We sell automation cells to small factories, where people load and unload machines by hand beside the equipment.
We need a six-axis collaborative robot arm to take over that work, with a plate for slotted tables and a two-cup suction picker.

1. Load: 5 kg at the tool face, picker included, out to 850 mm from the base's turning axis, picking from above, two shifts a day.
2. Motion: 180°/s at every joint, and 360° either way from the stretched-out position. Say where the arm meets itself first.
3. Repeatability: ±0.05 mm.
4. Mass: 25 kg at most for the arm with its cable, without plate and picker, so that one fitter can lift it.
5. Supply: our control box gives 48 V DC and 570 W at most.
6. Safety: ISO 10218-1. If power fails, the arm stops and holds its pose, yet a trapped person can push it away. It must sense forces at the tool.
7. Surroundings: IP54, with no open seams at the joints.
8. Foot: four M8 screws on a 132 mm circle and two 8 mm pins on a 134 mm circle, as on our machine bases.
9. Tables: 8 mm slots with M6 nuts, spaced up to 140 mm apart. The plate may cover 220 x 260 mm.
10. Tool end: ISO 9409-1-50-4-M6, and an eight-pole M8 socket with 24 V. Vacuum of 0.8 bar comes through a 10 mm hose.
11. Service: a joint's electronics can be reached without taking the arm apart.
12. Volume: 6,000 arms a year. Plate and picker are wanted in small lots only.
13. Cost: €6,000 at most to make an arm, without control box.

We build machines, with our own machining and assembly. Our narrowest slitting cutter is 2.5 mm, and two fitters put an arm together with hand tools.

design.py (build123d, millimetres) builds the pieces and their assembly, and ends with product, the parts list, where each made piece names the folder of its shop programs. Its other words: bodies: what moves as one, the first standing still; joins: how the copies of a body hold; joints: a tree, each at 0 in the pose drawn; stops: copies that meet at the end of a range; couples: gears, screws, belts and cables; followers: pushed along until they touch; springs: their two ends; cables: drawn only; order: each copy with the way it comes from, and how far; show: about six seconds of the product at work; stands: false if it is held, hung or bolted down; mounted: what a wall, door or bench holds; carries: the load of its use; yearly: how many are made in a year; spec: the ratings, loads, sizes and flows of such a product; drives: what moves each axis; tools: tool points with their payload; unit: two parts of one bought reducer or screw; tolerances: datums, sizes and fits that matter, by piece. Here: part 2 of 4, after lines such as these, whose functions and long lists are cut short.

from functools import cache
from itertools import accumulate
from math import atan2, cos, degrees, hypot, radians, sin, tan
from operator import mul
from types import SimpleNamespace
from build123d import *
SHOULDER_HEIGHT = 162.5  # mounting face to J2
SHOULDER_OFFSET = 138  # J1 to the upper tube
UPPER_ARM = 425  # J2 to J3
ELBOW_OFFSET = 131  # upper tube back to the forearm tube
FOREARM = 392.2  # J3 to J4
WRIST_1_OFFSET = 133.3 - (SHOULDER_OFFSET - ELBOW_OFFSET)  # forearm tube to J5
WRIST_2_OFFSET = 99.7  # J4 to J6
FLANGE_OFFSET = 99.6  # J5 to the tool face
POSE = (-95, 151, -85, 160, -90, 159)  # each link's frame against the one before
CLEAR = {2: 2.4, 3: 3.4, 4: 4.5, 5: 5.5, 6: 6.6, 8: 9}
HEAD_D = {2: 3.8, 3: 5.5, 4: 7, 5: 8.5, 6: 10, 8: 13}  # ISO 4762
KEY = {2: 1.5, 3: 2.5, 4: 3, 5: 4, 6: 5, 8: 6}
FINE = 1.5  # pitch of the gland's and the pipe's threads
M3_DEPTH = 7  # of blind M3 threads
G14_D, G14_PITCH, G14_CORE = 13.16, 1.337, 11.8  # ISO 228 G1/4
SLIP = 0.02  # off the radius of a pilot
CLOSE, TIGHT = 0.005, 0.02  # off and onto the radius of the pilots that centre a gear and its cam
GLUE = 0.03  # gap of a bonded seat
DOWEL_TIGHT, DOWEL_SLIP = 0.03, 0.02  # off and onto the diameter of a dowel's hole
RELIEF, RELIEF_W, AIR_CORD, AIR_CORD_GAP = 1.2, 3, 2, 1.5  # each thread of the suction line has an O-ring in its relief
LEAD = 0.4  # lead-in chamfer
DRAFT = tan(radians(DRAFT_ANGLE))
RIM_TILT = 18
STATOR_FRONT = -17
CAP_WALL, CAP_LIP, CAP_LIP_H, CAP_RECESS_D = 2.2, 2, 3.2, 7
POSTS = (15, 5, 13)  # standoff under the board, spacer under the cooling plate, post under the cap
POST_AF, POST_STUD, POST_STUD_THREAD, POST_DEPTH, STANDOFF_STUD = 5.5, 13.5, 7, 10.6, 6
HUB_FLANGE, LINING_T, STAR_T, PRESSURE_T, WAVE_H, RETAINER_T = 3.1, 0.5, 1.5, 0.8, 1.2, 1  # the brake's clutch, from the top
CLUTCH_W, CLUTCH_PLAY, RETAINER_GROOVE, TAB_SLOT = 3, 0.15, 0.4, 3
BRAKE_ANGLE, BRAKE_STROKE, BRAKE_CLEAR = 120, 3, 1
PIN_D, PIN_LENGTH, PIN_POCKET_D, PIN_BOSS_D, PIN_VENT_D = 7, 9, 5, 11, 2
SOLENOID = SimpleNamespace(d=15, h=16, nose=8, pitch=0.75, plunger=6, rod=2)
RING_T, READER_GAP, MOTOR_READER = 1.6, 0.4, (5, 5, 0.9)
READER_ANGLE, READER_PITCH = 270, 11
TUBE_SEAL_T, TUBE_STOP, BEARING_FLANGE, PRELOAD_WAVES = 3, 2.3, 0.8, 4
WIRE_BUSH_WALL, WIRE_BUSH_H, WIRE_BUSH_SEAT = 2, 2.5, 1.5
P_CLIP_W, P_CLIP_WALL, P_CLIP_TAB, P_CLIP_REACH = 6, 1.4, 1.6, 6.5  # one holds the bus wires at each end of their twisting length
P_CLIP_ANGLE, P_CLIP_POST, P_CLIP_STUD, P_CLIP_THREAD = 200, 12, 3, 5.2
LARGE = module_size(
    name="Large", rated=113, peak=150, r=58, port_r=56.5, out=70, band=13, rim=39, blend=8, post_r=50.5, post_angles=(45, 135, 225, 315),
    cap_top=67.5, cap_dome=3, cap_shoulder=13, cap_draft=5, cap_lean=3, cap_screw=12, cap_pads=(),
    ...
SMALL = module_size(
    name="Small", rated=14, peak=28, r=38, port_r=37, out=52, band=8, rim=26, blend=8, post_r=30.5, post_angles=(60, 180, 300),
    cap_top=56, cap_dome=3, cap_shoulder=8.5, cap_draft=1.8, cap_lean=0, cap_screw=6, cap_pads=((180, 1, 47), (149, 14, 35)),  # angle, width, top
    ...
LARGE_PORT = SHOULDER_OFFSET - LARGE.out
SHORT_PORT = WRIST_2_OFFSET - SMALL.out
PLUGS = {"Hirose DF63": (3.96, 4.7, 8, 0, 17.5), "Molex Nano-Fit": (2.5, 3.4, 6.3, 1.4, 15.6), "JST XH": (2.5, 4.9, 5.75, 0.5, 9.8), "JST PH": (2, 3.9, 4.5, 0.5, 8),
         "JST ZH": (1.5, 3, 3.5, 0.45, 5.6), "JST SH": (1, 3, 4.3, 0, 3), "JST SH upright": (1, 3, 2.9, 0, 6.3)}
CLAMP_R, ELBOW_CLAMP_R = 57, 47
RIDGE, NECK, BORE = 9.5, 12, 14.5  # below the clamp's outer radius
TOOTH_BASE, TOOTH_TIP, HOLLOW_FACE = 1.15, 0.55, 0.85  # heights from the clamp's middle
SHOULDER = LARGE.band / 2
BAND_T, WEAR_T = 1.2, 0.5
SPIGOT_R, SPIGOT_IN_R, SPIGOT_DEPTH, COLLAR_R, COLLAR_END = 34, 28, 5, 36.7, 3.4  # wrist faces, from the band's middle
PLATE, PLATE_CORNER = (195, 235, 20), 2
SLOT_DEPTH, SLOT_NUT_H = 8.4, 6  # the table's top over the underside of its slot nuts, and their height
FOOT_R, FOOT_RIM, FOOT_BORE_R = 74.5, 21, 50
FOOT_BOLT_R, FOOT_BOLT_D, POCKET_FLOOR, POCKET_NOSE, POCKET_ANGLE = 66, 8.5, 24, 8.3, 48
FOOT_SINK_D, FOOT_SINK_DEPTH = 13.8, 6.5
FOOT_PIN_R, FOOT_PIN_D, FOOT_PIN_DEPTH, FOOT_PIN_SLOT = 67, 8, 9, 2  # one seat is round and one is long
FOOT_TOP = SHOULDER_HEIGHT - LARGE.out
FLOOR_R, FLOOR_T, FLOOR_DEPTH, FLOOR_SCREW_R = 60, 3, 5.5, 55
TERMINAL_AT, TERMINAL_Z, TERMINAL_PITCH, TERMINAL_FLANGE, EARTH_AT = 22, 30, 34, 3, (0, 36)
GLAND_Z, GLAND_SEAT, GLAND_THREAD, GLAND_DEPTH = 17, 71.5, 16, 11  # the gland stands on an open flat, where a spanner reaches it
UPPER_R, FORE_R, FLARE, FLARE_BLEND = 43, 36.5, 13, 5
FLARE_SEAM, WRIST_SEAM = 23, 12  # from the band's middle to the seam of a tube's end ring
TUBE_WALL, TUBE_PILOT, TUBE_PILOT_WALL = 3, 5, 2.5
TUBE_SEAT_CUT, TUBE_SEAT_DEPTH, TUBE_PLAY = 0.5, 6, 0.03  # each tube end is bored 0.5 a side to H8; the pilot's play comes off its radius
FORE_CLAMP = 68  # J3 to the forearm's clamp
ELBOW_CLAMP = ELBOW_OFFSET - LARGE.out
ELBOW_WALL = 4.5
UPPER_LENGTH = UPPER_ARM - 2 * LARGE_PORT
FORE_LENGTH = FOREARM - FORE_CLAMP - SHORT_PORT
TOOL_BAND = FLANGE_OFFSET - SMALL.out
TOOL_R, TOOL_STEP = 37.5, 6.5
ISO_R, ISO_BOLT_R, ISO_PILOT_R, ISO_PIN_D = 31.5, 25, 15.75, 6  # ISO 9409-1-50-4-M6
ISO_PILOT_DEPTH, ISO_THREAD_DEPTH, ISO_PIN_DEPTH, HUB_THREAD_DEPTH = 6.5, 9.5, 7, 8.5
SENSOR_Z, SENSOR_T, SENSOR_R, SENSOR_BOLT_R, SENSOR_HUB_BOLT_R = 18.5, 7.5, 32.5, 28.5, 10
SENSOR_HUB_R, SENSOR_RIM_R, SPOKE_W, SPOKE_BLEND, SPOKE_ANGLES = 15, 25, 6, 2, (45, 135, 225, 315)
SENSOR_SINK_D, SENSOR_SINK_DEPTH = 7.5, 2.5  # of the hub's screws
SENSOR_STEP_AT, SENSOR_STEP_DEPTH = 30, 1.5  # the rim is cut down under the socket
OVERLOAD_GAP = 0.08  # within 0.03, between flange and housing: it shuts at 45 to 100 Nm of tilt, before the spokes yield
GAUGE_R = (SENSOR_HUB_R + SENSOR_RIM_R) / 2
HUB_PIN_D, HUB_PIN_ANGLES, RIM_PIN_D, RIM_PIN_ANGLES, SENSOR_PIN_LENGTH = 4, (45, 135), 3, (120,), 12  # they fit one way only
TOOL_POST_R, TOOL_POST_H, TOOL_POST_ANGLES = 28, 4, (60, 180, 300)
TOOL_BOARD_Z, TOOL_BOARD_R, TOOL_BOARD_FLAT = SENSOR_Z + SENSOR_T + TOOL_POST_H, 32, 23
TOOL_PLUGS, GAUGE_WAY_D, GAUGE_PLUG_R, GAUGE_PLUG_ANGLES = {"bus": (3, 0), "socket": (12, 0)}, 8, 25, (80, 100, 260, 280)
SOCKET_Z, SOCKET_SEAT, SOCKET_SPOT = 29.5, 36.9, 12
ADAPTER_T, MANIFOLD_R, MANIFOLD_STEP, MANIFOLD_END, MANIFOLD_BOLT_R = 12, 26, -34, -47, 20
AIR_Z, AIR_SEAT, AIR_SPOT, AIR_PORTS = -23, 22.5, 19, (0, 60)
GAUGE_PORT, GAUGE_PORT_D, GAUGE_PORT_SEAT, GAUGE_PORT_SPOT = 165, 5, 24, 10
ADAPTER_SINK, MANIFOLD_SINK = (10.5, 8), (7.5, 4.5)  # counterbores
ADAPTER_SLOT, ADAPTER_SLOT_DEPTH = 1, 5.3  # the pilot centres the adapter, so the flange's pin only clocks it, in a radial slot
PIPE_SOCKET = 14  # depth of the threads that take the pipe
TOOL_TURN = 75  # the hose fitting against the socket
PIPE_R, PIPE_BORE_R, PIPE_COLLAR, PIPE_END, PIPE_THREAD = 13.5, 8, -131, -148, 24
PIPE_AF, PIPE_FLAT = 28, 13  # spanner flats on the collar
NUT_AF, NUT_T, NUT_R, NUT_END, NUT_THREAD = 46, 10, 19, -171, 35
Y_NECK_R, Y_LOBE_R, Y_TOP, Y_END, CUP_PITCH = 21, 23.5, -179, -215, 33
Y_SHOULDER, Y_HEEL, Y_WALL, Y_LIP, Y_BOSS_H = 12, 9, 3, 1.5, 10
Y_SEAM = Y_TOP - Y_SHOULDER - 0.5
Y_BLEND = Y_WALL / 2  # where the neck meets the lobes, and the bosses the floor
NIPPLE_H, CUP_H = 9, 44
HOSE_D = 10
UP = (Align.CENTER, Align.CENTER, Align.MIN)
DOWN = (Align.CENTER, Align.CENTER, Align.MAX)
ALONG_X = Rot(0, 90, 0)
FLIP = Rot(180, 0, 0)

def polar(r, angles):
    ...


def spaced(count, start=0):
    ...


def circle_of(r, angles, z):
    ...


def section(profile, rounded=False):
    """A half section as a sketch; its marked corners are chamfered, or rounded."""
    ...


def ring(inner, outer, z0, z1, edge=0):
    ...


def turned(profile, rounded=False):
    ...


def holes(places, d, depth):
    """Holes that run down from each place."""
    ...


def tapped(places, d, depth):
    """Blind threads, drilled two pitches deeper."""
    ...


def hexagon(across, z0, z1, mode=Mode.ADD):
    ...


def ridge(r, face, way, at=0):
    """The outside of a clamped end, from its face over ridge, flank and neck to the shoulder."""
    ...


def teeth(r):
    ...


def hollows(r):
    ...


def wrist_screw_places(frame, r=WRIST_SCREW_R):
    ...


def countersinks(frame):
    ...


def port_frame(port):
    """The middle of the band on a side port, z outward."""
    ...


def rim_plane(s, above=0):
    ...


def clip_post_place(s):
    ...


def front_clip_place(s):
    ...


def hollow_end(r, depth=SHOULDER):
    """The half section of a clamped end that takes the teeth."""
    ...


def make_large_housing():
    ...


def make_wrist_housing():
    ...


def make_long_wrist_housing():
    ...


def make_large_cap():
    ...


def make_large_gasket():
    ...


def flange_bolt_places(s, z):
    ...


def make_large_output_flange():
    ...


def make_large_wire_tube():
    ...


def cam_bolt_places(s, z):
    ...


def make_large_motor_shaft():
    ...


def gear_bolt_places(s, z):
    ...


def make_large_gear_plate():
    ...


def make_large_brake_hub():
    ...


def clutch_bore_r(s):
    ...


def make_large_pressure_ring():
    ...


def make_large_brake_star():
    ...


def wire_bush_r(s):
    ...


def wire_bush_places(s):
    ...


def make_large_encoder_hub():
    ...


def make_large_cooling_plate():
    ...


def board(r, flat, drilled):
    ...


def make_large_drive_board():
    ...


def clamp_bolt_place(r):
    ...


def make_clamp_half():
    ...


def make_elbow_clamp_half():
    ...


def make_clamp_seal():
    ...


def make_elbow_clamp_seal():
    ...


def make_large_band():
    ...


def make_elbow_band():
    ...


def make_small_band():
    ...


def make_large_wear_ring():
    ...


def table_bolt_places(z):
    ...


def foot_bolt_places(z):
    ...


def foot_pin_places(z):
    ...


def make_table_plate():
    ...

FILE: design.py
def foot_profile():
    shoulder, neck = FOOT_TOP - SHOULDER, CLAMP_R - BORE
    return [(FOOT_R, 0, 0.6), (FOOT_R, FOOT_RIM), (CLAMP_R + 0.5, shoulder), *ridge(CLAMP_R, -HOLLOW_FACE, -1, FOOT_TOP)[::-1], (neck, FOOT_TOP + HOLLOW_FACE),
            (neck, shoulder - 6), (FOOT_BORE_R, shoulder - 14), (FOOT_BORE_R, FLOOR_DEPTH, LEAD), (FLOOR_R + 0.3, FLOOR_DEPTH), (FLOOR_R + 0.3, 0, LEAD)]


def pocket_outline(offset=0, reach=24):
    """A bolt pocket about its bolt: mouth, the two ends of the round nose, mouth."""
    a, r = radians(POCKET_ANGLE), POCKET_NOSE - offset
    x, y = -r * sin(a), r * cos(a)
    return [(x + reach * cos(a), y + reach * sin(a)), (x, y), (x, -y), (x + reach * cos(a), -y - reach * sin(a))]


def gland_place():
    return Rot(0, 0, 180) * Pos(GLAND_SEAT, 0, GLAND_Z) * ALONG_X


def floor_screw_places(z):
    return [p * FLIP for p in circle_of(FLOOR_SCREW_R, spaced(3), z)]


def make_foot():
    mouth, start, end, other = pocket_outline()
    round_seat, long_seat = foot_pin_places(0)
    with BuildPart() as body:
        revolve(section(foot_profile()), Axis.Z)
        with BuildSketch(*[Plane(Rot(0, 0, a) * Pos(FOOT_BOLT_R, 0, POCKET_FLOOR)) for a in spaced(4, 45)]):
            with BuildLine():
                Polyline(end, other, mouth, start)
                ThreePointArc(start, (-POCKET_NOSE, 0), end)
            make_face()
        extrude(amount=FOOT_TOP, mode=Mode.SUBTRACT)
        add(Pos(0, 0, FOOT_TOP) * hollows(CLAMP_R), mode=Mode.SUBTRACT)
        holes(foot_bolt_places(POCKET_FLOOR), FOOT_BOLT_D, POCKET_FLOOR)
        holes(foot_bolt_places(POCKET_FLOOR), FOOT_SINK_D, FOOT_SINK_DEPTH)
        holes([round_seat * FLIP], FOOT_PIN_D + DOWEL_SLIP, FOOT_PIN_DEPTH)
        with BuildSketch(Plane(long_seat)):
            SlotCenterToCenter(FOOT_PIN_SLOT, FOOT_PIN_D + DOWEL_SLIP, rotation=90)
        extrude(amount=FOOT_PIN_DEPTH, mode=Mode.SUBTRACT)
        tapped(floor_screw_places(FLOOR_DEPTH), 3, M3_DEPTH)
        split(bisect_by=Plane(gland_place()), keep=Keep.BOTTOM)
        holes([gland_place()], GLAND_THREAD, GLAND_DEPTH)
        holes([gland_place()], GLAND_THREAD - FINE, GLAND_SEAT / 2)
    return body.part


def floor_threads():
    return [(TERMINAL_AT, -TERMINAL_PITCH / 2), (TERMINAL_AT, TERMINAL_PITCH / 2), EARTH_AT]


def make_foot_floor():
    """It shuts the foot and carries the terminals. Sealant closes its edge, screw heads and thread ends; its seat stays bare for the earth"""
    with BuildPart() as body:
        Cylinder(FLOOR_R, FLOOR_T, align=UP)
        holes(floor_screw_places(0), CLEAR[3], FLOOR_T)
        holes([Pos(x, y, FLOOR_T) for x, y in floor_threads()], 3, FLOOR_T)
    return body.part


def tube_pilot(tube_r, seam):
    """From an end ring's outside over the pilot that centres its tube and backs the weld"""
    r = tube_r - TUBE_WALL
    pilot = r + TUBE_SEAT_CUT - TUBE_PLAY
    return [(tube_r, seam), (pilot, seam), (pilot, seam + TUBE_PILOT, 0.6), (r - TUBE_PILOT_WALL, seam + TUBE_PILOT, LEAD)]


def flared_end_profile(clamp_r, tube_r):
    bore = clamp_r - BORE
    return [(tube_r - TUBE_WALL - TUBE_PILOT_WALL, 17), (bore, 11), (bore, TOOTH_BASE), *ridge(clamp_r, TOOTH_BASE, 1),
            (clamp_r, SHOULDER), (clamp_r, SHOULDER + 1.5), (tube_r, SHOULDER + FLARE), *tube_pilot(tube_r, FLARE_SEAM)]


def flared_end(clamp_r, tube_r):
    """The toothed end ring of a tube."""
    with BuildPart() as body:
        revolve(section(flared_end_profile(clamp_r, tube_r)), Axis.Z)
        fillet(body.edges().filter_by(GeomType.CIRCLE).filter_by_position(Axis.Z, SHOULDER + FLARE - 0.1, SHOULDER + FLARE + 0.1), FLARE_BLEND)
        add(teeth(clamp_r))
    return body.part


def make_upper_tube_end():
    return flared_end(CLAMP_R, UPPER_R)


def make_forearm_elbow_end():
    return flared_end(ELBOW_CLAMP_R, FORE_R)


def wrist_end_profile():
    shoulder = SMALL.band / 2
    return [(SPIGOT_IN_R, shoulder), (SPIGOT_IN_R, -SPIGOT_DEPTH, LEAD), (SPIGOT_R - SLIP, -SPIGOT_DEPTH, 0.6), (SPIGOT_R - SLIP, shoulder), (TOOL_R, shoulder),
            (TOOL_R, shoulder + 2), (FORE_R, shoulder + 6), *tube_pilot(FORE_R, WRIST_SEAM), (FORE_R - TUBE_WALL - TUBE_PILOT_WALL, shoulder + 3)]


def make_forearm_wrist_end():
    with BuildPart() as body:
        revolve(section(wrist_end_profile()), Axis.Z)
        holes(wrist_screw_places(Pos(), SPIGOT_R), 3, 8)
    return body.part


def tube_profile(r, start, end):
    """Drawn tube, with a bored seat for the pilot at each end."""
    bore, near, far = r - TUBE_WALL, start + TUBE_SEAT_DEPTH, end - TUBE_SEAT_DEPTH
    seat = bore + TUBE_SEAT_CUT
    return [(r, start), (r, end), (seat, end, 0.3), (seat, far), (bore, far - 1), (bore, near + 1), (seat, near), (seat, start, 0.3)]


UPPER_TUBE = tube_profile(UPPER_R, FLARE_SEAM, UPPER_LENGTH - FLARE_SEAM)
FOREARM_TUBE = tube_profile(FORE_R, FLARE_SEAM, FORE_LENGTH - WRIST_SEAM)


def make_upper_tube():
    return turned(UPPER_TUBE)


def make_forearm_tube():
    return turned(FOREARM_TUBE)


def bend(inset):
    """The elbow piece between its two shoulders, a quarter turn that narrows toward the forearm."""
    corner, wide, narrow = Vector(FORE_CLAMP - SHOULDER, 0, ELBOW_CLAMP - SHOULDER), CLAMP_R + 0.5, ELBOW_CLAMP_R + 0.5
    with BuildPart() as body:
        for a in map(radians, range(0, 91, 15)):
            throat, heel = (corner - Vector((corner.X + side * wide) * cos(a), 0, (corner.Z + side * narrow) * sin(a)) for side in (-1, 1))
            with BuildSketch(Plane((throat + heel) / 2, x_dir=throat - heel, z_dir=Vector(0, 1, 0).cross(throat - heel))):
                Circle((throat - heel).length / 2 - inset)
        loft()
        if inset:
            split(bisect_by=Plane.XY.offset(corner.Z - inset), keep=Keep.BOTTOM)
            split(bisect_by=Plane.YZ.offset(corner.X - inset), keep=Keep.BOTTOM)
    return body.part


ELBOW_ENDS = ((Pos(0, 0, ELBOW_CLAMP), CLAMP_R), (port_frame(FORE_CLAMP), ELBOW_CLAMP_R))


def make_elbow_piece():
    with BuildPart() as body:
        add(bend(0))
        add(bend(ELBOW_WALL), mode=Mode.SUBTRACT)
        for frame, r in ELBOW_ENDS:
            holes([frame], 2 * (r - BORE), SHOULDER + ELBOW_WALL + 1)
            add(frame * turned(hollow_end(r)))
            add(frame * hollows(r), mode=Mode.SUBTRACT)
    return body.part


# ================================================================ tool flange
FLANGE_T, FLANGE_SEAL_Z, FLANGE_CORD = 13.5, 9.5, 1.5


def tool_housing_profile():
    shoulder, rib = TOOL_BAND - SMALL.band / 2, FLANGE_T + OVERLOAD_GAP
    return [(ISO_R + 0.3, TOOL_STEP, 0.6), (TOOL_R, TOOL_STEP, 1), (TOOL_R, shoulder), (COLLAR_R, shoulder), (COLLAR_R, TOOL_BAND + COLLAR_END),
            (SPIGOT_R, TOOL_BAND + COLLAR_END, LEAD), (SPIGOT_R, TOOL_BAND - SPIGOT_DEPTH), (SENSOR_R, TOOL_BAND - SPIGOT_DEPTH, LEAD), (SENSOR_R, SENSOR_Z),
            (SENSOR_RIM_R, SENSOR_Z), (SENSOR_RIM_R, rib), (ISO_R + 0.3, rib)]


def socket_place():
    return Pos(SOCKET_SEAT, 0, SOCKET_Z) * ALONG_X


def sensor_bolt_places(z):
    return circle_of(SENSOR_BOLT_R, spaced(6, 30), z)


def sensor_hub_places(z):
    return circle_of(SENSOR_HUB_BOLT_R, spaced(4), z)


def hub_pin_places(z):
    return circle_of(SENSOR_HUB_BOLT_R, HUB_PIN_ANGLES, z)


def rim_pin_places(z):
    return circle_of(SENSOR_BOLT_R, RIM_PIN_ANGLES, z)


def make_tool_housing():
    with BuildPart() as body:
        revolve(section(tool_housing_profile()), Axis.Z)
        holes(sensor_bolt_places(SENSOR_Z), 3, SENSOR_Z - FLANGE_T)
        holes(rim_pin_places(SENSOR_Z), RIM_PIN_D - DOWEL_TIGHT, SENSOR_Z - FLANGE_T)
        countersinks(Pos(0, 0, TOOL_BAND))
        holes([socket_place() * Pos(0, 0, 2)], SOCKET_SPOT, 2)
        holes([socket_place()], 8, 6)
    return body.part


def make_sensor_body():
    """Hub and rim, joined by four spokes. Each bends in an S, and its gauge has its grids at the two roots.

    The wrist's 28 Nm give 125 MPa at a root and 600 microstrain at a grid; without the overload stop the spokes would yield at 115 Nm
    """
    with BuildPart() as body:
        with BuildSketch(Plane.XY.offset(SENSOR_Z)) as outline:
            Circle(SENSOR_R - 0.05)
            Circle(SENSOR_RIM_R, mode=Mode.SUBTRACT)
            Circle(SENSOR_HUB_R)
            with PolarLocations(GAUGE_R, len(SPOKE_ANGLES), SPOKE_ANGLES[0]):
                Rectangle(SENSOR_RIM_R - SENSOR_HUB_R + 2, SPOKE_W)
            fillet(outline.vertices().filter_by(lambda corner: abs(corner.Y) > 1), SPOKE_BLEND)
        extrude(amount=SENSOR_T)
        top = SENSOR_Z + SENSOR_T
        with Locations((SENSOR_STEP_AT, 0, top)):
            Box(SENSOR_R - SENSOR_STEP_AT, SENSOR_R, SENSOR_STEP_DEPTH, align=(Align.MIN, Align.CENTER, Align.MAX), mode=Mode.SUBTRACT)
        holes(sensor_bolt_places(top), CLEAR[3], SENSOR_T)
        holes(sensor_hub_places(top), CLEAR[4], SENSOR_T)
        holes(sensor_hub_places(top), SENSOR_SINK_D, SENSOR_SINK_DEPTH)
        holes(circle_of(TOOL_POST_R, TOOL_POST_ANGLES, top), 3, SENSOR_T)
        holes([Pos(0, 0, top)], 8, SENSOR_T)
        holes(hub_pin_places(top), HUB_PIN_D + DOWEL_SLIP, SENSOR_T)
        holes(rim_pin_places(top), RIM_PIN_D + DOWEL_SLIP, SENSOR_T)
    return body.part


def tool_flange_profile():
    groove = ISO_R - 0.9
    return [(0, ISO_PILOT_DEPTH), (ISO_PILOT_R, ISO_PILOT_DEPTH), (ISO_PILOT_R, 0, 0.5), (ISO_R, 0, 0.6), (ISO_R, FLANGE_SEAL_Z - 1), (groove, FLANGE_SEAL_Z - 1), (groove, FLANGE_SEAL_Z + 1),
            (ISO_R, FLANGE_SEAL_Z + 1), (ISO_R, FLANGE_T, LEAD), (SENSOR_HUB_R, FLANGE_T), (SENSOR_HUB_R, SENSOR_Z, LEAD), (4 - SLIP, SENSOR_Z), (4 - SLIP, SENSOR_Z + 3, LEAD), (0, SENSOR_Z + 3)]


def iso_bolt_places(z):
    return [p * FLIP for p in circle_of(ISO_BOLT_R, spaced(4, 45), z)]


def make_tool_flange():
    with BuildPart() as body:
        revolve(section(tool_flange_profile()), Axis.Z)
        tapped(iso_bolt_places(0), 6, ISO_THREAD_DEPTH)
        holes([Pos(ISO_BOLT_R, 0, 0) * FLIP], ISO_PIN_D, ISO_PIN_DEPTH)
        tapped(sensor_hub_places(SENSOR_Z), 4, HUB_THREAD_DEPTH)
        holes(hub_pin_places(SENSOR_Z), HUB_PIN_D - DOWEL_TIGHT, SENSOR_PIN_LENGTH - SENSOR_T)
    return body.part


def tool_board_holes():
    """(x, y, diameter) of the screws' holes, and of the ways through which the gauges' plugs come up."""
    return [(x, y, 3.2) for x, y in polar(TOOL_POST_R, TOOL_POST_ANGLES)], [(x, y, GAUGE_WAY_D) for x, y in polar(GAUGE_R, SPOKE_ANGLES)]


def make_tool_board():
    return board(TOOL_BOARD_R, TOOL_BOARD_FLAT, sum(tool_board_holes(), []))


# ================================================================ suction tool
def adapter_profile():
    return [(10, -ADAPTER_T, LEAD), (ISO_R, -ADAPTER_T, 0.8), (ISO_R, 0, 0.5), (ISO_PILOT_R - SLIP, 0), (ISO_PILOT_R - SLIP, 4, 0.5), (10, 4, LEAD)]


def manifold_bolt_places(z, turn=0):
    return [p * FLIP for p in circle_of(MANIFOLD_BOLT_R, spaced(4, 30 + turn), z)]


def make_tool_adapter():
    with BuildPart() as body:
        revolve(section(adapter_profile()), Axis.Z)
        holes(iso_bolt_places(-ADAPTER_T), CLEAR[6], ADAPTER_T)
        holes(iso_bolt_places(-ADAPTER_T), *ADAPTER_SINK)
        with BuildSketch(), Locations((ISO_BOLT_R, 0)):
            SlotCenterToCenter(ADAPTER_SLOT, ISO_PIN_D + 2 * SLIP)
        extrude(amount=-ADAPTER_SLOT_DEPTH, mode=Mode.SUBTRACT)
        chamfer(body.edges(Select.LAST).group_by(Axis.Z)[-1], LEAD)
        holes(manifold_bolt_places(-ADAPTER_T, TOOL_TURN), 4, ADAPTER_T)
    return body.part


def seal_mouth(d, face, toward):
    """From a face to the start of its thread: the plain bore in which the O-ring seals."""
    r, floor = d / 2 - RELIEF + AIR_CORD_GAP, face + toward * RELIEF_W
    return [(r + 0.3, face), (r, face + toward * 0.5), (r, floor), (d / 2, floor)]


def air_seal_bore(d):
    return int(d - 2 * RELIEF)


def manifold_profile():
    top, core, end = -ADAPTER_T, (PIPE_THREAD - FINE) / 2, AIR_Z + 7
    return [(0, end), (core, end), (core, MANIFOLD_END + PIPE_SOCKET), (PIPE_THREAD / 2, MANIFOLD_END + PIPE_SOCKET), *seal_mouth(PIPE_THREAD, MANIFOLD_END, 1)[::-1],
            (MANIFOLD_R, MANIFOLD_END, 0.8), (MANIFOLD_R, MANIFOLD_STEP, LEAD), (MANIFOLD_R - 1.2, MANIFOLD_STEP), (MANIFOLD_R - 1.2, top, LEAD), (10 - SLIP, top), (10 - SLIP, top + 3, LEAD), (0, top + 3)]


def air_port_places():
    return [Rot(0, 0, a) * Pos(AIR_SEAT, 0, AIR_Z) * ALONG_X for a in AIR_PORTS]


def gauge_port_place(angle=GAUGE_PORT):
    return Rot(0, 0, angle) * Pos(GAUGE_PORT_SEAT, 0, AIR_Z) * ALONG_X


def make_manifold():
    with BuildPart() as body:
        revolve(section(manifold_profile()), Axis.Z)
        holes(manifold_bolt_places(MANIFOLD_END), CLEAR[4], -MANIFOLD_END)
        holes(manifold_bolt_places(MANIFOLD_END), *MANIFOLD_SINK)
        holes([p * Pos(0, 0, 5) for p in air_port_places()], AIR_SPOT, 5)
        holes(air_port_places(), G14_D, AIR_SEAT - 6)
        holes([gauge_port_place() * FLIP], GAUGE_PORT_SPOT, 5)
        holes([gauge_port_place()], GAUGE_PORT_D, GAUGE_PORT_SEAT - 6)
    return body.part


def pipe_profile():
    thread, relief = PIPE_THREAD / 2, PIPE_THREAD / 2 - RELIEF
    return [(PIPE_BORE_R, PIPE_END - 11), (thread, PIPE_END - 11, 1), (thread, PIPE_END - RELIEF_W), (relief, PIPE_END - RELIEF_W), (relief, PIPE_END), (PIPE_R + 2.5, PIPE_END, LEAD),
            (PIPE_R + 2.5, PIPE_COLLAR, 1), (PIPE_R, PIPE_COLLAR), (PIPE_R, MANIFOLD_END), (relief, MANIFOLD_END), (relief, MANIFOLD_END + RELIEF_W), (thread, MANIFOLD_END + RELIEF_W),
            (thread, MANIFOLD_END + 11, 1), (PIPE_BORE_R, MANIFOLD_END + 11)]


def make_suction_pipe():
    with BuildPart() as body:
        revolve(section(pipe_profile()), Axis.Z)
        with Locations((0, 0, PIPE_COLLAR)), GridLocations(PIPE_AF + 5, 0, 2, 1):
            Box(5, PIPE_AF, PIPE_FLAT, align=DOWN, mode=Mode.SUBTRACT)
    return body.part


def union_profile():
    thread, relief, corner = NUT_THREAD / 2, NUT_THREAD / 2 - RELIEF, NUT_AF / 2 / cos(radians(30))
    return [((PIPE_THREAD - FINE) / 2, NUT_END - 12), (thread, NUT_END - 12, 1), (thread, NUT_END - RELIEF_W), (relief, NUT_END - RELIEF_W), (relief, NUT_END), (NUT_R, NUT_END, 0.2),
            (NUT_R, PIPE_END - NUT_T), (corner - 0.5, PIPE_END - NUT_T, 1.5), (corner - 0.5, PIPE_END, 1.5), *seal_mouth(PIPE_THREAD, PIPE_END, -1), (PIPE_THREAD / 2, PIPE_END - PIPE_SOCKET),
            ((PIPE_THREAD - FINE) / 2, PIPE_END - PIPE_SOCKET)]


def make_union():
    with BuildPart() as body:
        revolve(section(union_profile()), Axis.Z)
        hexagon(NUT_AF, NUT_END - 20, PIPE_END + 1, Mode.INTERSECT)
    return body.part


def cup_places(z):
    return [Pos(side * CUP_PITCH / 2, 0, z) * FLIP for side in (-1, 1)]


def y_form(lobe, neck, blended=False):
    """Two lobes and the neck between them."""
    with BuildPart() as body:
        with Locations(Pos(-CUP_PITCH / 2, 0), Pos(CUP_PITCH / 2, 0) * Rot(0, 0, 180)):
            add(turned(lobe, rounded=True))
        add(turned(neck, rounded=True))
        if blended:
            wall = body.faces().filter_by(GeomType.CONE).sort_by(SortBy.AREA)[-1]
            fillet((wall.edges() - wall.edges().filter_by(GeomType.LINE)).filter_by_position(Axis.Z, Y_SEAM + 0.1, Y_TOP + 0.1), Y_BLEND)
    return body.part


def y_top(inset):
    r, top = Y_LOBE_R - inset, Y_TOP - inset
    if inset:
        neck = [(NUT_THREAD / 2 + 0.3, Y_SEAM), (NUT_THREAD / 2, top), (NUT_THREAD / 2, NUT_END)]
    else:
        neck = [(Y_NECK_R, Y_SEAM), (Y_NECK_R - 0.3, NUT_END, 1), *seal_mouth(NUT_THREAD, NUT_END, -1)[:3]]
    return y_form([(0, Y_SEAM), (r, Y_SEAM), (r, top, Y_SHOULDER - inset), (0, top)], [(0, Y_SEAM), *neck, (0, neck[-1][1])], blended=not inset)


def y_bowl(inset):
    r, neck, floor = Y_LOBE_R - inset, Y_NECK_R - inset, Y_END + inset
    return y_form([(0, Y_SEAM), (r, Y_SEAM), (r - (Y_SEAM - floor) * DRAFT, floor, Y_HEEL - inset), (0, floor)], [(0, Y_SEAM), (neck, Y_SEAM), (neck - 6, Y_SEAM - 8), (0, Y_SEAM - 8)])


def y_seam(inset):
    with BuildSketch(Plane.XY.offset(Y_SEAM)) as outline:
        Circle(Y_NECK_R - inset)
        with GridLocations(CUP_PITCH, 0, 2, 1):
            Circle(Y_LOBE_R - inset)
    return outline.sketch


def make_y_neck():
    """The upper shell of the Y piece, with a rebate for the lower one."""
    with BuildPart() as body:
        add(y_top(0))
        add(y_top(Y_WALL), mode=Mode.SUBTRACT)
        extrude(y_seam(Y_WALL / 2 - 0.15), Y_LIP + 0.2, mode=Mode.SUBTRACT)
    return body.part


def y_chamber():
    """The hollow that feeds both cups, round the bosses of their threads"""
    with BuildPart() as room:
        add(y_bowl(Y_WALL))
        with Locations(*cup_places(Y_END + Y_BOSS_H)):
            Cone(G14_D / 2 + 2.2, G14_D / 2 + 2.5, Y_BOSS_H, align=UP, mode=Mode.SUBTRACT)
        fillet(room.edges(Select.LAST).group_by(Axis.Z)[0], Y_BLEND)
        with Locations(*cup_places(Y_END + Y_BOSS_H)):
            Cylinder(G14_D / 2, Y_BOSS_H, align=UP)
    return room.part


def make_y_bowl():
    with BuildPart() as body:
        extrude(y_seam(Y_WALL / 2), Y_LIP)
        extrude(y_seam(Y_WALL), Y_LIP, mode=Mode.SUBTRACT)
        add(y_bowl(0))
        add(y_chamber(), mode=Mode.SUBTRACT)
    return body.part


# ================================================================ standard parts
def screw(d, length, head, key, socket_top):
    with BuildPart() as body:
        revolve(section([(0, -length), (d / 2, -length, 0.12 * d), *head, (0, socket_top)]), Axis.Z)
        hexagon(key, socket_top - 0.4 * d, socket_top, Mode.SUBTRACT)
    return body.part


def cap_screw(d, length):
    """ISO 4762"""
    return screw(d, length, [(d / 2, 0), (HEAD_D[d] / 2, 0), (HEAD_D[d] / 2, d, 0.1 * d)], KEY[d], d)


def button_screw(length):
    """ISO 7380 M3"""
    return screw(3, length, [(1.5, 0), (2.85, 0), (2.85, 0.25), (2.6, 0.66), (1.9, 1.3), (1.3, 1.65)], 2, 1.65)


def make_wrist_screw():
    """ISO 14581 M3x8"""
    return screw(3, 8, [(1.5, -1.3), (2.8, 0)], 2, 0)


def make_set_screw():
    """ISO 4027 M2x3"""
    with BuildPart() as body:
        revolve(section([(0, -3), (1, -3, 0.75), (1, 0), (0, 0)]), Axis.Z)
        hexagon(0.9, -0.8, 0, Mode.SUBTRACT)
    return body.part


def make_slot_nut():
    """For the 8 mm slots of a profile table; it bears under the slot's lips"""
    with BuildPart() as body:
        Box(13.5, 22, SLOT_NUT_H, align=UP)
        holes([FLIP], 6, SLOT_NUT_H)
    return body.part


def dowel(d, length):
    """ISO 2338"""
    return turned(ring(0, d / 2, 0, length, 0.1 * d))


def standoff(length, stud):
    """Hexagon standoff M3, male and female."""
    with BuildPart() as body:
        hexagon(POST_AF, 0, length)
        Cylinder(1.5, stud, align=DOWN)
        holes([Pos(0, 0, length)], 3, M3_DEPTH)
    return body.part


def o_ring(bore, cord):
    with BuildPart() as body:
        Torus((bore + cord) / 2, cord / 2)
    return body.part


def bearing_ring(size, outer, flange=0):
    bore, outside, width = size
    between, r = (bore + 0.32 * (outside - bore)) / 2 + 0.03 * outer, outside / 2
    race = [(between, 0), (between, width / 2 - 0.6), (between + 0.6, width / 2), (between, width / 2 + 0.6), (between, width)]
    top = [(r, width - flange), (r + 0.75, width - flange), (r + 0.75, width)] if flange else [(r, width, 0.3)]
    return turned([(r, 0, 0.3), *top, *race[::-1]] if outer else [(bore / 2, 0, 0.3), *race, (bore / 2, width, 0.3)])


def open_ring(inner, outer, t, gap=2.5):
    with BuildPart() as body:
        with BuildSketch():
            Circle(outer)
            Circle(inner, mode=Mode.SUBTRACT)
            with Locations((inner, 0)):
                Rectangle(8, gap, mode=Mode.SUBTRACT)
        extrude(amount=t)
    return body.part


def circlip(s):
    """Without lugs, which would rub the thin bearing; its groove is that of DIN 471."""
    return open_ring(s.clip[0] / 2, s.front_bearing[0] / 2 + 1.3, s.clip[1])


def bore_snap_ring(s):
    groove, t, width = s.snap
    return open_ring(groove / 2 - width, groove / 2, t, 2 * width + 1)


def p_clip(s):
    """As its screw shuts it; the wires lie along x and press 0.2 into its lining."""
    r = s.p_clip / 2 + P_CLIP_WALL
    with BuildPart() as body:
        with BuildSketch(Plane.YZ):
            with Locations((-P_CLIP_REACH, 0)):
                Rectangle(P_CLIP_REACH + P_CLIP_W / 2, P_CLIP_TAB, align=Align.MIN)
            with Locations((-P_CLIP_REACH, r)):
                Circle(r)
                Circle(s.p_clip / 2, mode=Mode.SUBTRACT)
        extrude(amount=P_CLIP_W / 2, both=True)
        holes([FLIP], 3.2, P_CLIP_TAB)
    return body.part


def wave_spring(inner, outer, t, waves):
    """It stands on z = 0, with its crests 0.1 into what it presses."""
    angles = spaced(8 * waves)
    rims = [Edge.make_spline([(x, y, (WAVE_H - t) / 2 + (WAVE_H + 0.2 - t) / 2 * cos(radians(waves * a))) for a, (x, y) in zip(angles, polar(r, angles))], periodic=True)
            for r in (inner, outer)]
    with BuildPart() as body:
        add(Solid.extrude(Face.make_surface_from_curves(*rims), (0, 0, t)))
    return body.part


def preload_spring(s):
    """It pushes the rear bearing's outer ring, and through it the shaft, toward the gear plate."""
    r = s.rear_bearing[1] / 2
    return wave_spring(r - 1.7, r - 0.2, s.wave_t, PRELOAD_WAVES)


def clutch_spring(s):
    return wave_spring(clutch_bore_r(s), s.hub_r, s.wave_t, s.waves)


def wire_bush(s):
    bore, r = wire_bush_r(s) - WIRE_BUSH_WALL, wire_bush_r(s) + 0.04
    return turned([(bore, 0), (r, 0, 0.3), (r, WIRE_BUSH_H), (bore, WIRE_BUSH_H, 1.5)], rounded=True)


def friction_ring(s):
    return turned(ring(clutch_bore_r(s), s.hub_r, 0, LINING_T))


def retaining_ring(s):
    return open_ring(s.sleeve_d / 2 - RETAINER_GROOVE, s.hub_r - 1, RETAINER_T)

def shaft_seal(s):
    z0, z1, lip = s.seal_stop - s.seal_t, s.seal_stop, s.land_r - 0.15
    return turned([(s.land_r + 1, z0), (s.seal_r + 0.05, z0), (s.seal_r + 0.05, z1, 0.3), (s.seal_r - 1.8, z1), (s.seal_r - 1.8, z0 + 1.5), (s.land_r + 2.5, z0 + 1.5),
                   (s.land_r + 2, z1 - 0.8), (s.land_r + 0.6, z1 - 0.8), (lip, z1 - 1.6), (lip, z1 - 2.2)])


def tube_seal(s):
    """It sits in the cam against the shaft's nose, and keeps the gear's grease out of the hollow shaft and off the brake"""
    z1, outer, lip = s.cam_back - s.nose, s.cam_bore_r + 0.05, s.tube_r - 0.15
    z0 = z1 - TUBE_SEAL_T
    return turned([(s.tube_r + 0.4, z1), (outer, z1, 0.3), (outer, z0), (outer - 0.9, z0), (outer - 0.9, z1 - 1), (s.tube_r + 0.8, z1 - 1), (s.tube_r + 0.5, z0 + 0.2), (lip, z0 + 0.4), (lip, z0 + 0.9)])


# ================================================================ bought units
def race(s, way):
    """The V track of the crossed rollers."""
    r, middle, half = s.spline_r + 1 + way * 0.02, (s.cam_back + s.gear_back - s.flex_t) / 2, s.bolt - 0.5
    return [(r, middle - half), (r + way * half * 0.6, middle), (r, middle + half)]


def gear_outer_ring(s):
    z0, z1, track = s.cam_back + 1, s.gear_back - s.flex_t, race(s, 1)
    with BuildPart() as body:
        revolve(section([(track[0][0], z0), (s.gear_r - CLOSE, z0, LEAD), (s.gear_r - CLOSE, z1), (track[0][0], z1), *track[::-1]]), Axis.Z)
        holes(gear_bolt_places(s, z1), CLEAR[s.bolt], s.gear_length)
    return body.part


def gear_inner_ring(s):
    z0, z1, track = s.cam_back, s.gear_back - s.flex_t - 0.5, race(s, -1)
    with BuildPart() as body:
        revolve(section([(s.flex_r + 1, z0), (track[0][0], z0), *track, (track[0][0], z1), (s.flex_r + 1, z1)]), Axis.Z)
        holes([p * FLIP for p in flange_bolt_places(s, z0)], s.bolt, 2 * s.bolt + 1)
    return body.part


def rigid_spline(s):
    with BuildPart() as body:
        revolve(section([(s.flex_r + 0.1, s.gear_face), (s.spline_r - SLIP, s.gear_face, 0.5), (s.spline_r - SLIP, s.cam_back), (s.flex_r + 0.1, s.cam_back)]), Axis.Z)
        holes(flange_bolt_places(s, s.cam_back), CLEAR[s.bolt], s.spline_t)
    return body.part


def flexspline(s):
    """Hat type: a thin cup whose diaphragm runs outward to the flange."""
    z0, z1, web, boss = s.gear_back - s.flex_t, s.gear_back, s.gear_back - s.flex_t + 0.4, s.spline_r + 2
    with BuildPart() as body:
        revolve(section([(s.flex_r - 0.5, s.gear_face + 1), (s.flex_r, s.gear_face + 1), (s.flex_r, web), (boss, web), (boss, z0), (s.gear_r - CLOSE, z0),
                         (s.gear_r - CLOSE, z1, LEAD), (boss, z1), (boss, web + 0.5), (s.flex_r - 0.5, web + 0.5)]), Axis.Z)
        holes(gear_bolt_places(s, z1), CLEAR[s.bolt], s.flex_t)
    return body.part


def wave_generator(s):
    """The cam in its thin ball bearing."""
    web, rim, r = s.cam_back - s.cam_web, s.collar_r + 0.5, s.flex_r - 0.55
    with BuildPart() as body:
        revolve(section([(s.cam_bore_r, web), (rim, web), (rim, s.gear_face + 1), (r, s.gear_face + 1), (r, s.cam_back), (s.cam_bore_r, s.cam_back, 0.5)]), Axis.Z)
        holes(cam_bolt_places(s, web), CLEAR[s.cam_bolt], s.cam_web)
        revolve(section(ring(0.8 * r, 0.93 * r, s.gear_face, s.gear_face + 2)), Axis.Z, mode=Mode.SUBTRACT)
    return body.part


def stator(s):
    """Eighteen wound teeth in a laminated ring."""
    bore, outer = s.rotor_r + 0.5, s.stator_r - 2.2
    with BuildPart() as body:
        revolve(section(ring(bore, s.stator_r - GLUE, STATOR_FRONT + s.winding, s.stator_back - s.winding, LEAD)), Axis.Z)
        with BuildSketch(Plane.XY.offset(STATOR_FRONT)):
            with PolarLocations(0, 18):
                Polygon((bore + 1, -0.15 * bore), (outer, -0.15 * outer), (outer, 0.15 * outer), (bore + 1, 0.15 * bore), align=None)
        extrude(amount=s.stator_length)
    return body.part


def rotor(s):
    """Sixteen magnets on a steel yoke."""
    with BuildPart() as body:
        with BuildSketch(Plane.XY.offset(STATOR_FRONT + s.winding)):
            Circle(s.rotor_r)
            Circle(s.rotor_bore_r, mode=Mode.SUBTRACT)
            with PolarLocations(s.rotor_r, 16):
                Rectangle(4, 1, mode=Mode.SUBTRACT)
        extrude(amount=s.stator_length - 2 * s.winding)
    return body.part


def encoder_ring(bore, d):
    return turned(ring(bore / 2, d / 2, 0, RING_T, 0.2))


def block(length, width, height):
    with BuildPart() as body:
        Box(length, width, height, align=UP)
    return body.part


READER_H = 6


def make_output_reader():
    with BuildPart() as body:
        with BuildSketch():
            RectangleRounded(9, 16, 1.5)
            with Locations((1, -READER_PITCH / 2), (1, READER_PITCH / 2)):
                Circle(1.1, mode=Mode.SUBTRACT)
        extrude(amount=READER_H)
    return body.part


PLUNGER_END, PLUNGER_HEAD = LARGE.pin_z + PIN_LENGTH - LARGE.cooler_top, (3, 12)  # from the solenoid's seat


def make_solenoid_coil():
    guide, bore, room = SOLENOID.rod / 2 + 0.05, SOLENOID.plunger / 2 + 0.05, PLUNGER_HEAD[1] + BRAKE_STROKE
    return turned([(guide, -3), (SOLENOID.nose / 2, -3, LEAD), (SOLENOID.nose / 2, 0), (SOLENOID.d / 2, 0), (SOLENOID.d / 2, SOLENOID.h, 0.5), (0, SOLENOID.h),
                   (0, room), (bore, room), (bore, PLUNGER_HEAD[0]), (guide, PLUNGER_HEAD[0])])


def make_solenoid_plunger():
    rod, r = SOLENOID.rod / 2, SOLENOID.plunger / 2
    return turned([(0, PLUNGER_END), (rod, PLUNGER_END, 0.3), (rod, PLUNGER_HEAD[0]), (r, PLUNGER_HEAD[0]), (r, PLUNGER_HEAD[1]), (0, PLUNGER_HEAD[1])])


def plug(series, pins):
    """A board header with its keyed plug; the pins lie along y."""
    pitch, more, depth, middle, height = PLUGS[series]
    with BuildPart() as body:
        with Locations((middle, 0)):
            Box(depth, pitch * (pins - 1) + more, 0.7 * height, align=UP)
            Box(depth - 1.4, pitch * (pins - 1) + more - 1, height, align=UP)
        with Locations((middle + depth / 4, 0)):
            Box(depth / 2, 1.2, 0.9 * height, align=UP)
    return body.part


TERMINAL_H = 14


def make_terminal_block():
    with BuildPart() as body:
        Box(16, TERMINAL_PITCH - 8, TERMINAL_H, align=UP)
        Box(10, TERMINAL_PITCH + 8, TERMINAL_FLANGE, align=UP)
        holes([Pos(0, side * TERMINAL_PITCH / 2, TERMINAL_FLANGE) for side in (-1, 1)], CLEAR[3], TERMINAL_FLANGE)
    return body.part


def make_earth_lug():
    with BuildPart() as body:
        Cylinder(3.5, 1.5, align=UP)
        with Locations((-7, 0)):
            Box(8, 3.4, 3.4, align=UP)
        holes([Pos(0, 0, 1.5)], 3.2, 1.5)
    return body.part


def threaded_fitting(profile, across, z0, z1):
    """A turned fitting with a hexagon."""
    with BuildPart() as body:
        hexagon(across, z0, z1)
        holes([Pos(0, 0, z1)], across - 3, z1 - z0)
        revolve(section(profile), Axis.Z)
    return body.part


def make_gland():
    return threaded_fitting([(5.2, -8), (8, -8), (8, 0), (9, 0), (9, 3.5), (7.6, 3.5), (7.6, 5.5), (10.6, 5.5), (10.6, 19), (7.6, 25), (5.2, 25)], 19, 0, 3.5)


def make_tool_socket():
    """M8, eight poles, IEC 61076-2-104"""
    with BuildPart() as body:
        revolve(section([(0, -5.5), (4, -5.5), (4, 0), (5.5, 0), (5.5, 1.5), (4.5, 1.5), (4.5, 8, 0.5), (3.3, 8), (3.3, 7), (0, 7)]), Axis.Z)
        holes([Pos(0, 0, 7), *circle_of(2, spaced(7), 7)], 0.8, 3)
    return body.part


def make_hose_fitting():
    return threaded_fitting([(4, -8), (G14_D / 2, -8, 0.8), (G14_D / 2, 0), (7.5, 0), (7.5, 9), (8, 9), (8, 23, 0.6), (6.2, 23), (6.2, 25), (7.5, 25), (7.5, 26.5),
                             (HOSE_D / 2 + 0.1, 26.5), (HOSE_D / 2 + 0.1, 10), (4, 10)], 16, 0, 8)


def make_port_plug():
    return screw(G14_D, 8, [(G14_D / 2, 0), (8, 0), (8, 4, 0.8)], 6, 4)


def make_gauge_port_plug():
    return screw(GAUGE_PORT_D, 5, [(GAUGE_PORT_D / 2, 0), (4, 0), (4, 2.5, 0.5)], 2.5, 2.5)


def make_cup_nipple():
    return threaded_fitting([(3.5, -9), (G14_D / 2, -9, 0.8), (G14_D / 2, 0), (9, 0), (9, NIPPLE_H), (5, NIPPLE_H), (5, NIPPLE_H + 6),
                             (5.6, NIPPLE_H + 6), (5.6, NIPPLE_H + 6.5), (4.4, NIPPLE_H + 9), (3.5, NIPPLE_H + 9)], 19, 0, NIPPLE_H)


def make_suction_cup():
    folds = [(11.3 - 1.6 * (k % 2), 12 + 3 * k) for k in range(10)]
    return turned([(4.8, 0), (11.3, 0, 1), *folds, (15, CUP_H - 0.8), (15, CUP_H), (13.8, CUP_H), *((r - 1.5, z) for r, z in folds[::-1]), (9.8, 6), (4.8, 6)])


TIE_T, TIE_W, TIE_HEAD = 1.2, 2.5, 5


def hose_tie(strap, knot, loop):
    """A cable tie round the arm, with a second one that holds the hose."""
    with BuildPart() as body:
        with Locations(Plane(knot, z_dir=loop.position - Vector(knot))):
            Cylinder(TIE_T, (loop.position - Vector(knot)).length, align=UP)
        with Locations(loop):
            Cylinder(HOSE_D / 2 + 0.3 + TIE_T, 2 * TIE_W)
            with Locations((HOSE_D / 2 + 3.5, 0)):
                Box(6, 6, 7)
            Cylinder(HOSE_D / 2 + 0.3, HOSE_D, mode=Mode.SUBTRACT)
        add(strap)
    return body.part


def rim_strap(s, heads):
    """Cable ties round a cap's lip, with their heads at the given angles."""
    r = s.r + CAP_LIP
    with BuildPart() as strap:
        with Locations((s.r * tan(radians(RIM_TILT)) * DRAFT, 0, s.rim)):
            Cone(r + TIE_T + s.r * DRAFT, r + TIE_T - s.r * DRAFT, 2 * s.r)
            Cone(r + s.r * DRAFT, r - s.r * DRAFT, 2 * s.r, mode=Mode.SUBTRACT)
        split(bisect_by=rim_plane(s, 0.4))
        split(bisect_by=rim_plane(s, 0.4 + TIE_W), keep=Keep.BOTTOM)
        for angle in heads:
            with Locations(Pos(on_strap(s, angle, TIE_HEAD / 2 - 0.6)) * Rot(0, 0, angle)):
                Box(TIE_HEAD, TIE_HEAD + 1, TIE_HEAD)
    return strap.part


def on_strap(s, angle, out=0):
    x, y = polar(s.r + CAP_LIP + TIE_T + out, [angle])[0]
    return x, y, s.rim + x * tan(radians(RIM_TILT)) + 1.4


def rim_tie(s, loop, heads=()):
    return hose_tie(rim_strap(s, heads), on_strap(s, degrees(atan2(loop.position.Y, loop.position.X))), loop)


SHOULDER_HEADS, ELBOW_HEADS, WRIST_3_HEADS = (-50,), (55, 190), (125,)
FOREARM_KNOT = -42
BASE_LOOP = Rot(0, 0, 60) * Pos(70, 0, 53)
ELBOW_LOOP = Pos(8, 72, 36) * Rot(0, 90, 90)
FOREARM_LOOP = Rot(0, 0, FOREARM_KNOT) * Pos(56, 0, 2)
WRIST_1_LOOP = Pos(0, -40, 56) * Rot(0, 0, -12) * Rot(0, 90, -90)
WRIST_3_LOOP = Pos(0, 50, 32) * Rot(0, 90, 90)


def make_forearm_tie():
    r = ELBOW_CLAMP_R + BAND_T
    return hose_tie(turned(ring(r, r + TIE_T, -TIE_W, TIE_W)), (*polar(r + TIE_T, [FOREARM_KNOT])[0], 0), FOREARM_LOOP)


# ================================================================ the chain
SIZE = (LARGE, LARGE, LARGE, SMALL, SMALL, SMALL)
LINKS = ("foot", "shoulder link", "upper arm", "forearm", "wrist 1 link", "wrist 2 link", "tool")
HOUSING_LINK, OUTPUT_LINK = (1, 2, 2, 3, 4, 5), (0, 1, 3, 4, 5, 6)  # the first two joints stand on their outputs
TABLE = Pos(0, 0, SLOT_DEPTH)
FOOT = TABLE * Pos(0, 0, PLATE[2])


def chain():
    """The frames of the six housings and of their output flanges."""
    turn = [Rot(0, 0, angle) for angle in POSE]
    base_output = FOOT * Pos(0, 0, SHOULDER_HEIGHT)
    base = base_output * turn[0]
    shoulder_output = base * port_frame(SHOULDER_OFFSET)
    shoulder = shoulder_output * turn[1]
    elbow = shoulder * Pos(UPPER_ARM, 0, 0) * Rot(0, 0, 180)
    wrist_1 = elbow * turn[2] * Pos(FOREARM, 0, -ELBOW_OFFSET) * Rot(0, 180, 0)
    wrist_2 = wrist_1 * turn[3] * Pos(0, 0, -WRIST_1_OFFSET) * Rot(0, -90, 0)
    wrist_3 = wrist_2 * turn[4] * Pos(0, 0, -WRIST_2_OFFSET) * Rot(0, -90, 0)
    housings = (base, shoulder, elbow, wrist_1, wrist_2, wrist_3)
    return housings, (base_output, shoulder_output, *(h * t for h, t in zip(housings[2:], turn[2:])))


HOUSING, OUTPUT = chain()
FLOOR = FOOT * Pos(0, 0, FLOOR_DEPTH)
UPPER = HOUSING[1] * port_frame(LARGE_PORT)
ELBOW = OUTPUT[2] * Pos(0, 0, -ELBOW_OFFSET)
FORE = ELBOW * port_frame(FORE_CLAMP)
TOOL = OUTPUT[5] * Pos(0, 0, -FLANGE_OFFSET)
PICKER = TOOL * Rot(0, 0, TOOL_TURN)
CUPS = PICKER * Rot(0, 0, -12)
SEAMS = [frame * Pos(0, 0, -s.out) for frame, s in zip(OUTPUT, SIZE)]
CLAMPS = (SEAMS[0], SEAMS[1], UPPER, HOUSING[2] * port_frame(LARGE_PORT), SEAMS[2])
COLLARS = (HOUSING[3] * port_frame(SHORT_PORT), *SEAMS[3:])
PAIR = (Rot(0, 0, 0), Rot(0, 0, 180))
BUS_SIZE = (LARGE, LARGE, SMALL, SMALL, SMALL, SMALL)  # of the wires in each joint's tube: the elbow's feed only the wrists
P_CLIPS = [(h * clip_post_place(s) * Pos(0, 0, P_CLIP_POST), out * front_clip_place(s)) for h, out, s in zip(HOUSING, OUTPUT, SIZE)]
PLUG_KINDS = {"power plug": ("port power", "tube power"), "motor plug": ("motor",), "Signal plug": ("port data", "tube data"), "Brake plug": ("brake",),
              "Encoder plug": ("encoder",), "Wrist supply plug": ("wrist power",)}


def placed(piece, size, spots=lambda s: [Pos()], frames=HOUSING):
    """Copies of a piece in each joint of one size, or in all six."""
    return [frame * spot * piece for frame, s in zip(frames, SIZE) if size in (s, None) for spot in spots(s)]


def level(name, more=0):
    return lambda s: [Pos(0, 0, getattr(s, name) + more)]


def on_posts(name):
    return lambda s: [Rot(0, 0, a) * Pos(s.post_r, 0, getattr(s, name)) * Rot(0, 0, 30) for a in s.post_angles]


def on_board(kind):
    return lambda s: [Pos(*s.plugs[use], s.board_top) for use in PLUG_KINDS[kind] if use in s.plugs]


def on_rim(s):
    return [rim_plane(s).location]


def under_gear(s):
    return [p * FLIP for p in gear_bolt_places(s, s.cam_back + 1)]


def under_flange(s):
    return [p * FLIP for p in flange_bolt_places(s, s.gear_face - s.flange_t)]


def under_cam(s):
    return cam_bolt_places(s, s.cam_back - s.cam_web)


def under_cooler(s):
    return [Pos(s.pad[0], 0, s.cooler_z - s.pad[3])]


def beside_star(s):
    return [Pos(0, 0, s.star_z + STAR_T), Pos(0, 0, s.star_z - LINING_T)]


def in_cooler(s):
    return [Pos(0, 0, s.cooler_top + BEARING_FLANGE - s.tube_bearing[2])]


if __name__ == "__main__":
    wrist_housing, half, elbow_half, foam, elbow_foam = make_wrist_housing(), make_clamp_half(), make_elbow_clamp_half(), make_clamp_seal(), make_elbow_clamp_seal()
    large_band, small_band, wrist_screw, nipple, cup = make_large_band(), make_small_band(), make_wrist_screw(), make_cup_nipple(), make_suction_cup()
    m3x6, m3x10, m3x12, m4x12, m4x20, m4x40, m6x12, m8x35 = (cap_screw(*size) for size in ((3, 6), (3, 10), (3, 12), (4, 12), (4, 20), (4, 40), (6, 12), (8, 35)))
    table_screw, foot_pin, floor_screw, clip_screw = cap_screw(6, 30), dowel(FOOT_PIN_D, 20), button_screw(8), button_screw(6)
    slot_nut, table_washer, spacer, gauge = make_slot_nut(), turned(ring(3.2, 6, 0, 1.6)), turned(ring(1.6, 3, 0, POSTS[1])), block(SENSOR_RIM_R - SENSOR_HUB_R, SPOKE_W - 0.4, 0.3)
    set_screw, tool_spacer, large_clip, small_clip = make_set_screw(), turned(ring(1.6, 3, 0, TOOL_POST_H)), p_clip(LARGE), p_clip(SMALL)
    pipe_seal, union_seal = (o_ring(air_seal_bore(d), AIR_CORD) for d in (PIPE_THREAD, NUT_THREAD))
    tube_end, terminal_standoff, hub_pin, gauge_plug = make_upper_tube_end(), standoff(TERMINAL_Z, FLOOR_T + 1), dowel(HUB_PIN_D, SENSOR_PIN_LENGTH), plug("JST SH upright", 6)
    assembly = Compound(children=[
        *[p * slot_nut for p in table_bolt_places(0)],  # Slot nut
        TABLE * make_table_plate(),  # Table plate-1
        *[TABLE * p * table_washer for p in table_bolt_places(PLATE[2])],  # Table washer
        *[TABLE * p * table_screw for p in table_bolt_places(PLATE[2] + 1.6)],  # Table screw
        *[TABLE * p * foot_pin for p in foot_pin_places(PLATE[2] - 13)],  # Foot pin
        FOOT * make_foot(),  # Foot-1
        *[FOOT * p * m8x35 for p in foot_bolt_places(POCKET_FLOOR - FOOT_SINK_DEPTH)],  # Foot screw
        FOOT * gland_place() * make_gland(),  # Cable gland-1
        FLOOR * Pos(0, 0, -FLOOR_T) * make_foot_floor(),  # Foot floor-1
        *[FLOOR * p * floor_screw for p in floor_screw_places(-FLOOR_T)],  # Floor screw
        *[FLOOR * Pos(x, y) * terminal_standoff for x, y in floor_threads()[:2]],  # Terminal standoff
        FLOOR * Pos(TERMINAL_AT, 0, TERMINAL_Z) * make_terminal_block(),  # Base connector-1
        FLOOR * Pos(*EARTH_AT) * make_earth_lug(),  # Earth lug-1
        *[FLOOR * Pos(x, y, z) * m3x6 for (x, y), z in zip(floor_threads(), [TERMINAL_Z + TERMINAL_FLANGE] * 2 + [1.5])],  # Terminal screw
        UPPER * make_upper_tube(),  # Upper tube-1
        *[UPPER * p * tube_end for p in (Pos(), Pos(0, 0, UPPER_LENGTH) * FLIP)],  # Upper tube end
        ELBOW * make_elbow_piece(),  # Elbow piece-1
        FORE * make_forearm_tube(),  # Forearm tube-1
        FORE * make_forearm_elbow_end(),  # Forearm elbow end-1
        FORE * Pos(0, 0, FORE_LENGTH) * FLIP * make_forearm_wrist_end(),  # Forearm wrist end-1
        *[c * p * half for c in CLAMPS for p in PAIR],  # Clamp half
        *[FORE * p * elbow_half for p in PAIR],  # Elbow clamp half
        *[c * p * foam for c in CLAMPS for p in PAIR],  # Clamp seal
        *[FORE * p * elbow_foam for p in PAIR],  # Elbow clamp seal
        *[c * p * clamp_bolt_place(ELBOW_CLAMP_R if c is FORE else CLAMP_R) * m4x20 for c in (*CLAMPS, FORE) for p in PAIR],  # Clamp screw
        *[p * wrist_screw for c in COLLARS for p in wrist_screw_places(c)],  # Wrist screw
        *[c * large_band for c in CLAMPS],  # Large band
        FORE * make_elbow_band(),  # Elbow band-1
        *[c * small_band for c in COLLARS],  # Small band
        *placed(make_large_housing(), LARGE),  # Large housing
        *[HOUSING[j] * wrist_housing for j in (3, 5)],  # Wrist housing
        HOUSING[4] * make_long_wrist_housing(),  # Long wrist housing-1
        *placed(make_large_cap(), LARGE),  # Large cap
        *placed(make_large_gasket(), LARGE, on_rim),  # Large gasket
        *placed(button_screw(LARGE.cap_screw), LARGE, on_posts("cap_seat")),  # Large cap screw
        *placed(make_large_wear_ring(), LARGE, level("front", -WEAR_T - 0.2), OUTPUT),  # Large wear ring
        *placed(make_large_output_flange(), LARGE, frames=OUTPUT),  # Large output flange
        *placed(cap_screw(LARGE.bolt, LARGE.flange_bolt_length), LARGE, under_flange, OUTPUT),  # Large flange screw
        *placed(make_large_wire_tube(), LARGE, frames=OUTPUT),  # Large wire tube
        *placed(shaft_seal(LARGE), LARGE),  # Large shaft seal
        *placed(tube_seal(LARGE), LARGE),  # Large tube seal
        *placed(rigid_spline(LARGE), LARGE, frames=OUTPUT),  # Large rigid spline
        *placed(gear_inner_ring(LARGE), LARGE, frames=OUTPUT),  # Large crossed roller inner ring
        *placed(gear_outer_ring(LARGE), LARGE),  # Large crossed roller outer ring
        *placed(flexspline(LARGE), LARGE),  # Large flexspline
        *placed(wave_generator(LARGE), LARGE),  # Large wave generator
        *placed(cap_screw(LARGE.bolt, LARGE.gear_bolt_length), LARGE, under_gear),  # Large gear screw
        *placed(cap_screw(LARGE.cam_bolt, LARGE.cam_bolt_length), LARGE, under_cam),  # Large cam screw
        *placed(make_large_gear_plate(), LARGE),  # Large gear plate
        *placed(make_large_motor_shaft(), LARGE),  # Large motor shaft
        *placed(bearing_ring(LARGE.front_bearing, False), LARGE, level("front_bearing_z")),  # Large front bearing inner ring
        *placed(bearing_ring(LARGE.front_bearing, True), LARGE, level("front_bearing_z")),  # Large front bearing outer ring
        *placed(circlip(LARGE), LARGE, level("snap_z")),  # Large circlip
        *placed(bore_snap_ring(LARGE), LARGE, level("snap_z")),  # Large bore snap ring
        *placed(bearing_ring(LARGE.rear_bearing, False), LARGE, level("bulkhead")),  # Large rear bearing inner ring
        *placed(bearing_ring(LARGE.rear_bearing, True), LARGE, level("bulkhead")),  # Large rear bearing outer ring
        *placed(preload_spring(LARGE), LARGE, level("rear_stop", -WAVE_H)),  # Large spring washer
        *placed(stator(LARGE), LARGE),  # Large stator
        *placed(rotor(LARGE), LARGE),  # Large rotor
        *placed(make_large_brake_hub(), LARGE),  # Large brake hub
        *placed(friction_ring(LARGE), LARGE, beside_star),  # Large friction ring
        *placed(make_large_brake_star(), LARGE, level("star_z")),  # Large brake star
        *placed(make_large_pressure_ring(), LARGE, level("pressure_z")),  # Large pressure ring
        *placed(clutch_spring(LARGE), LARGE, level("pressure_z", -WAVE_H)),  # Large clutch spring
        *placed(retaining_ring(LARGE), LARGE, level("retainer_z")),  # Large retaining ring
        *placed(encoder_ring(*LARGE.motor_ring), LARGE, level("ring_z")),  # Large motor encoder ring
        *placed(make_large_drive_board(), LARGE, level("board_z")),  # Large drive board
        *placed(plug(LARGE.power_plug, 2), LARGE, on_board("power plug")),  # Large power plug
        *placed(plug(LARGE.motor_plug, 3), LARGE, on_board("motor plug")),  # Large motor plug
        *placed(make_large_cooling_plate(), LARGE, level("cooler_z")),  # Large cooling plate
        *placed(block(*LARGE.pad[1:]), LARGE, under_cooler),  # Large thermal pad
        *placed(bearing_ring(LARGE.tube_bearing, False), LARGE, in_cooler),  # Large tube bearing inner ring
        *placed(bearing_ring(LARGE.tube_bearing, True, BEARING_FLANGE), LARGE, in_cooler),  # Large tube bearing outer ring
        *placed(make_large_encoder_hub(), LARGE, frames=OUTPUT),  # Large encoder hub
        *placed(wire_bush(LARGE), LARGE, wire_bush_places, OUTPUT),  # Large wire bush
        *placed(encoder_ring(*LARGE.output_ring), LARGE, level("disc_z", 1.2), OUTPUT),  # Large output encoder ring
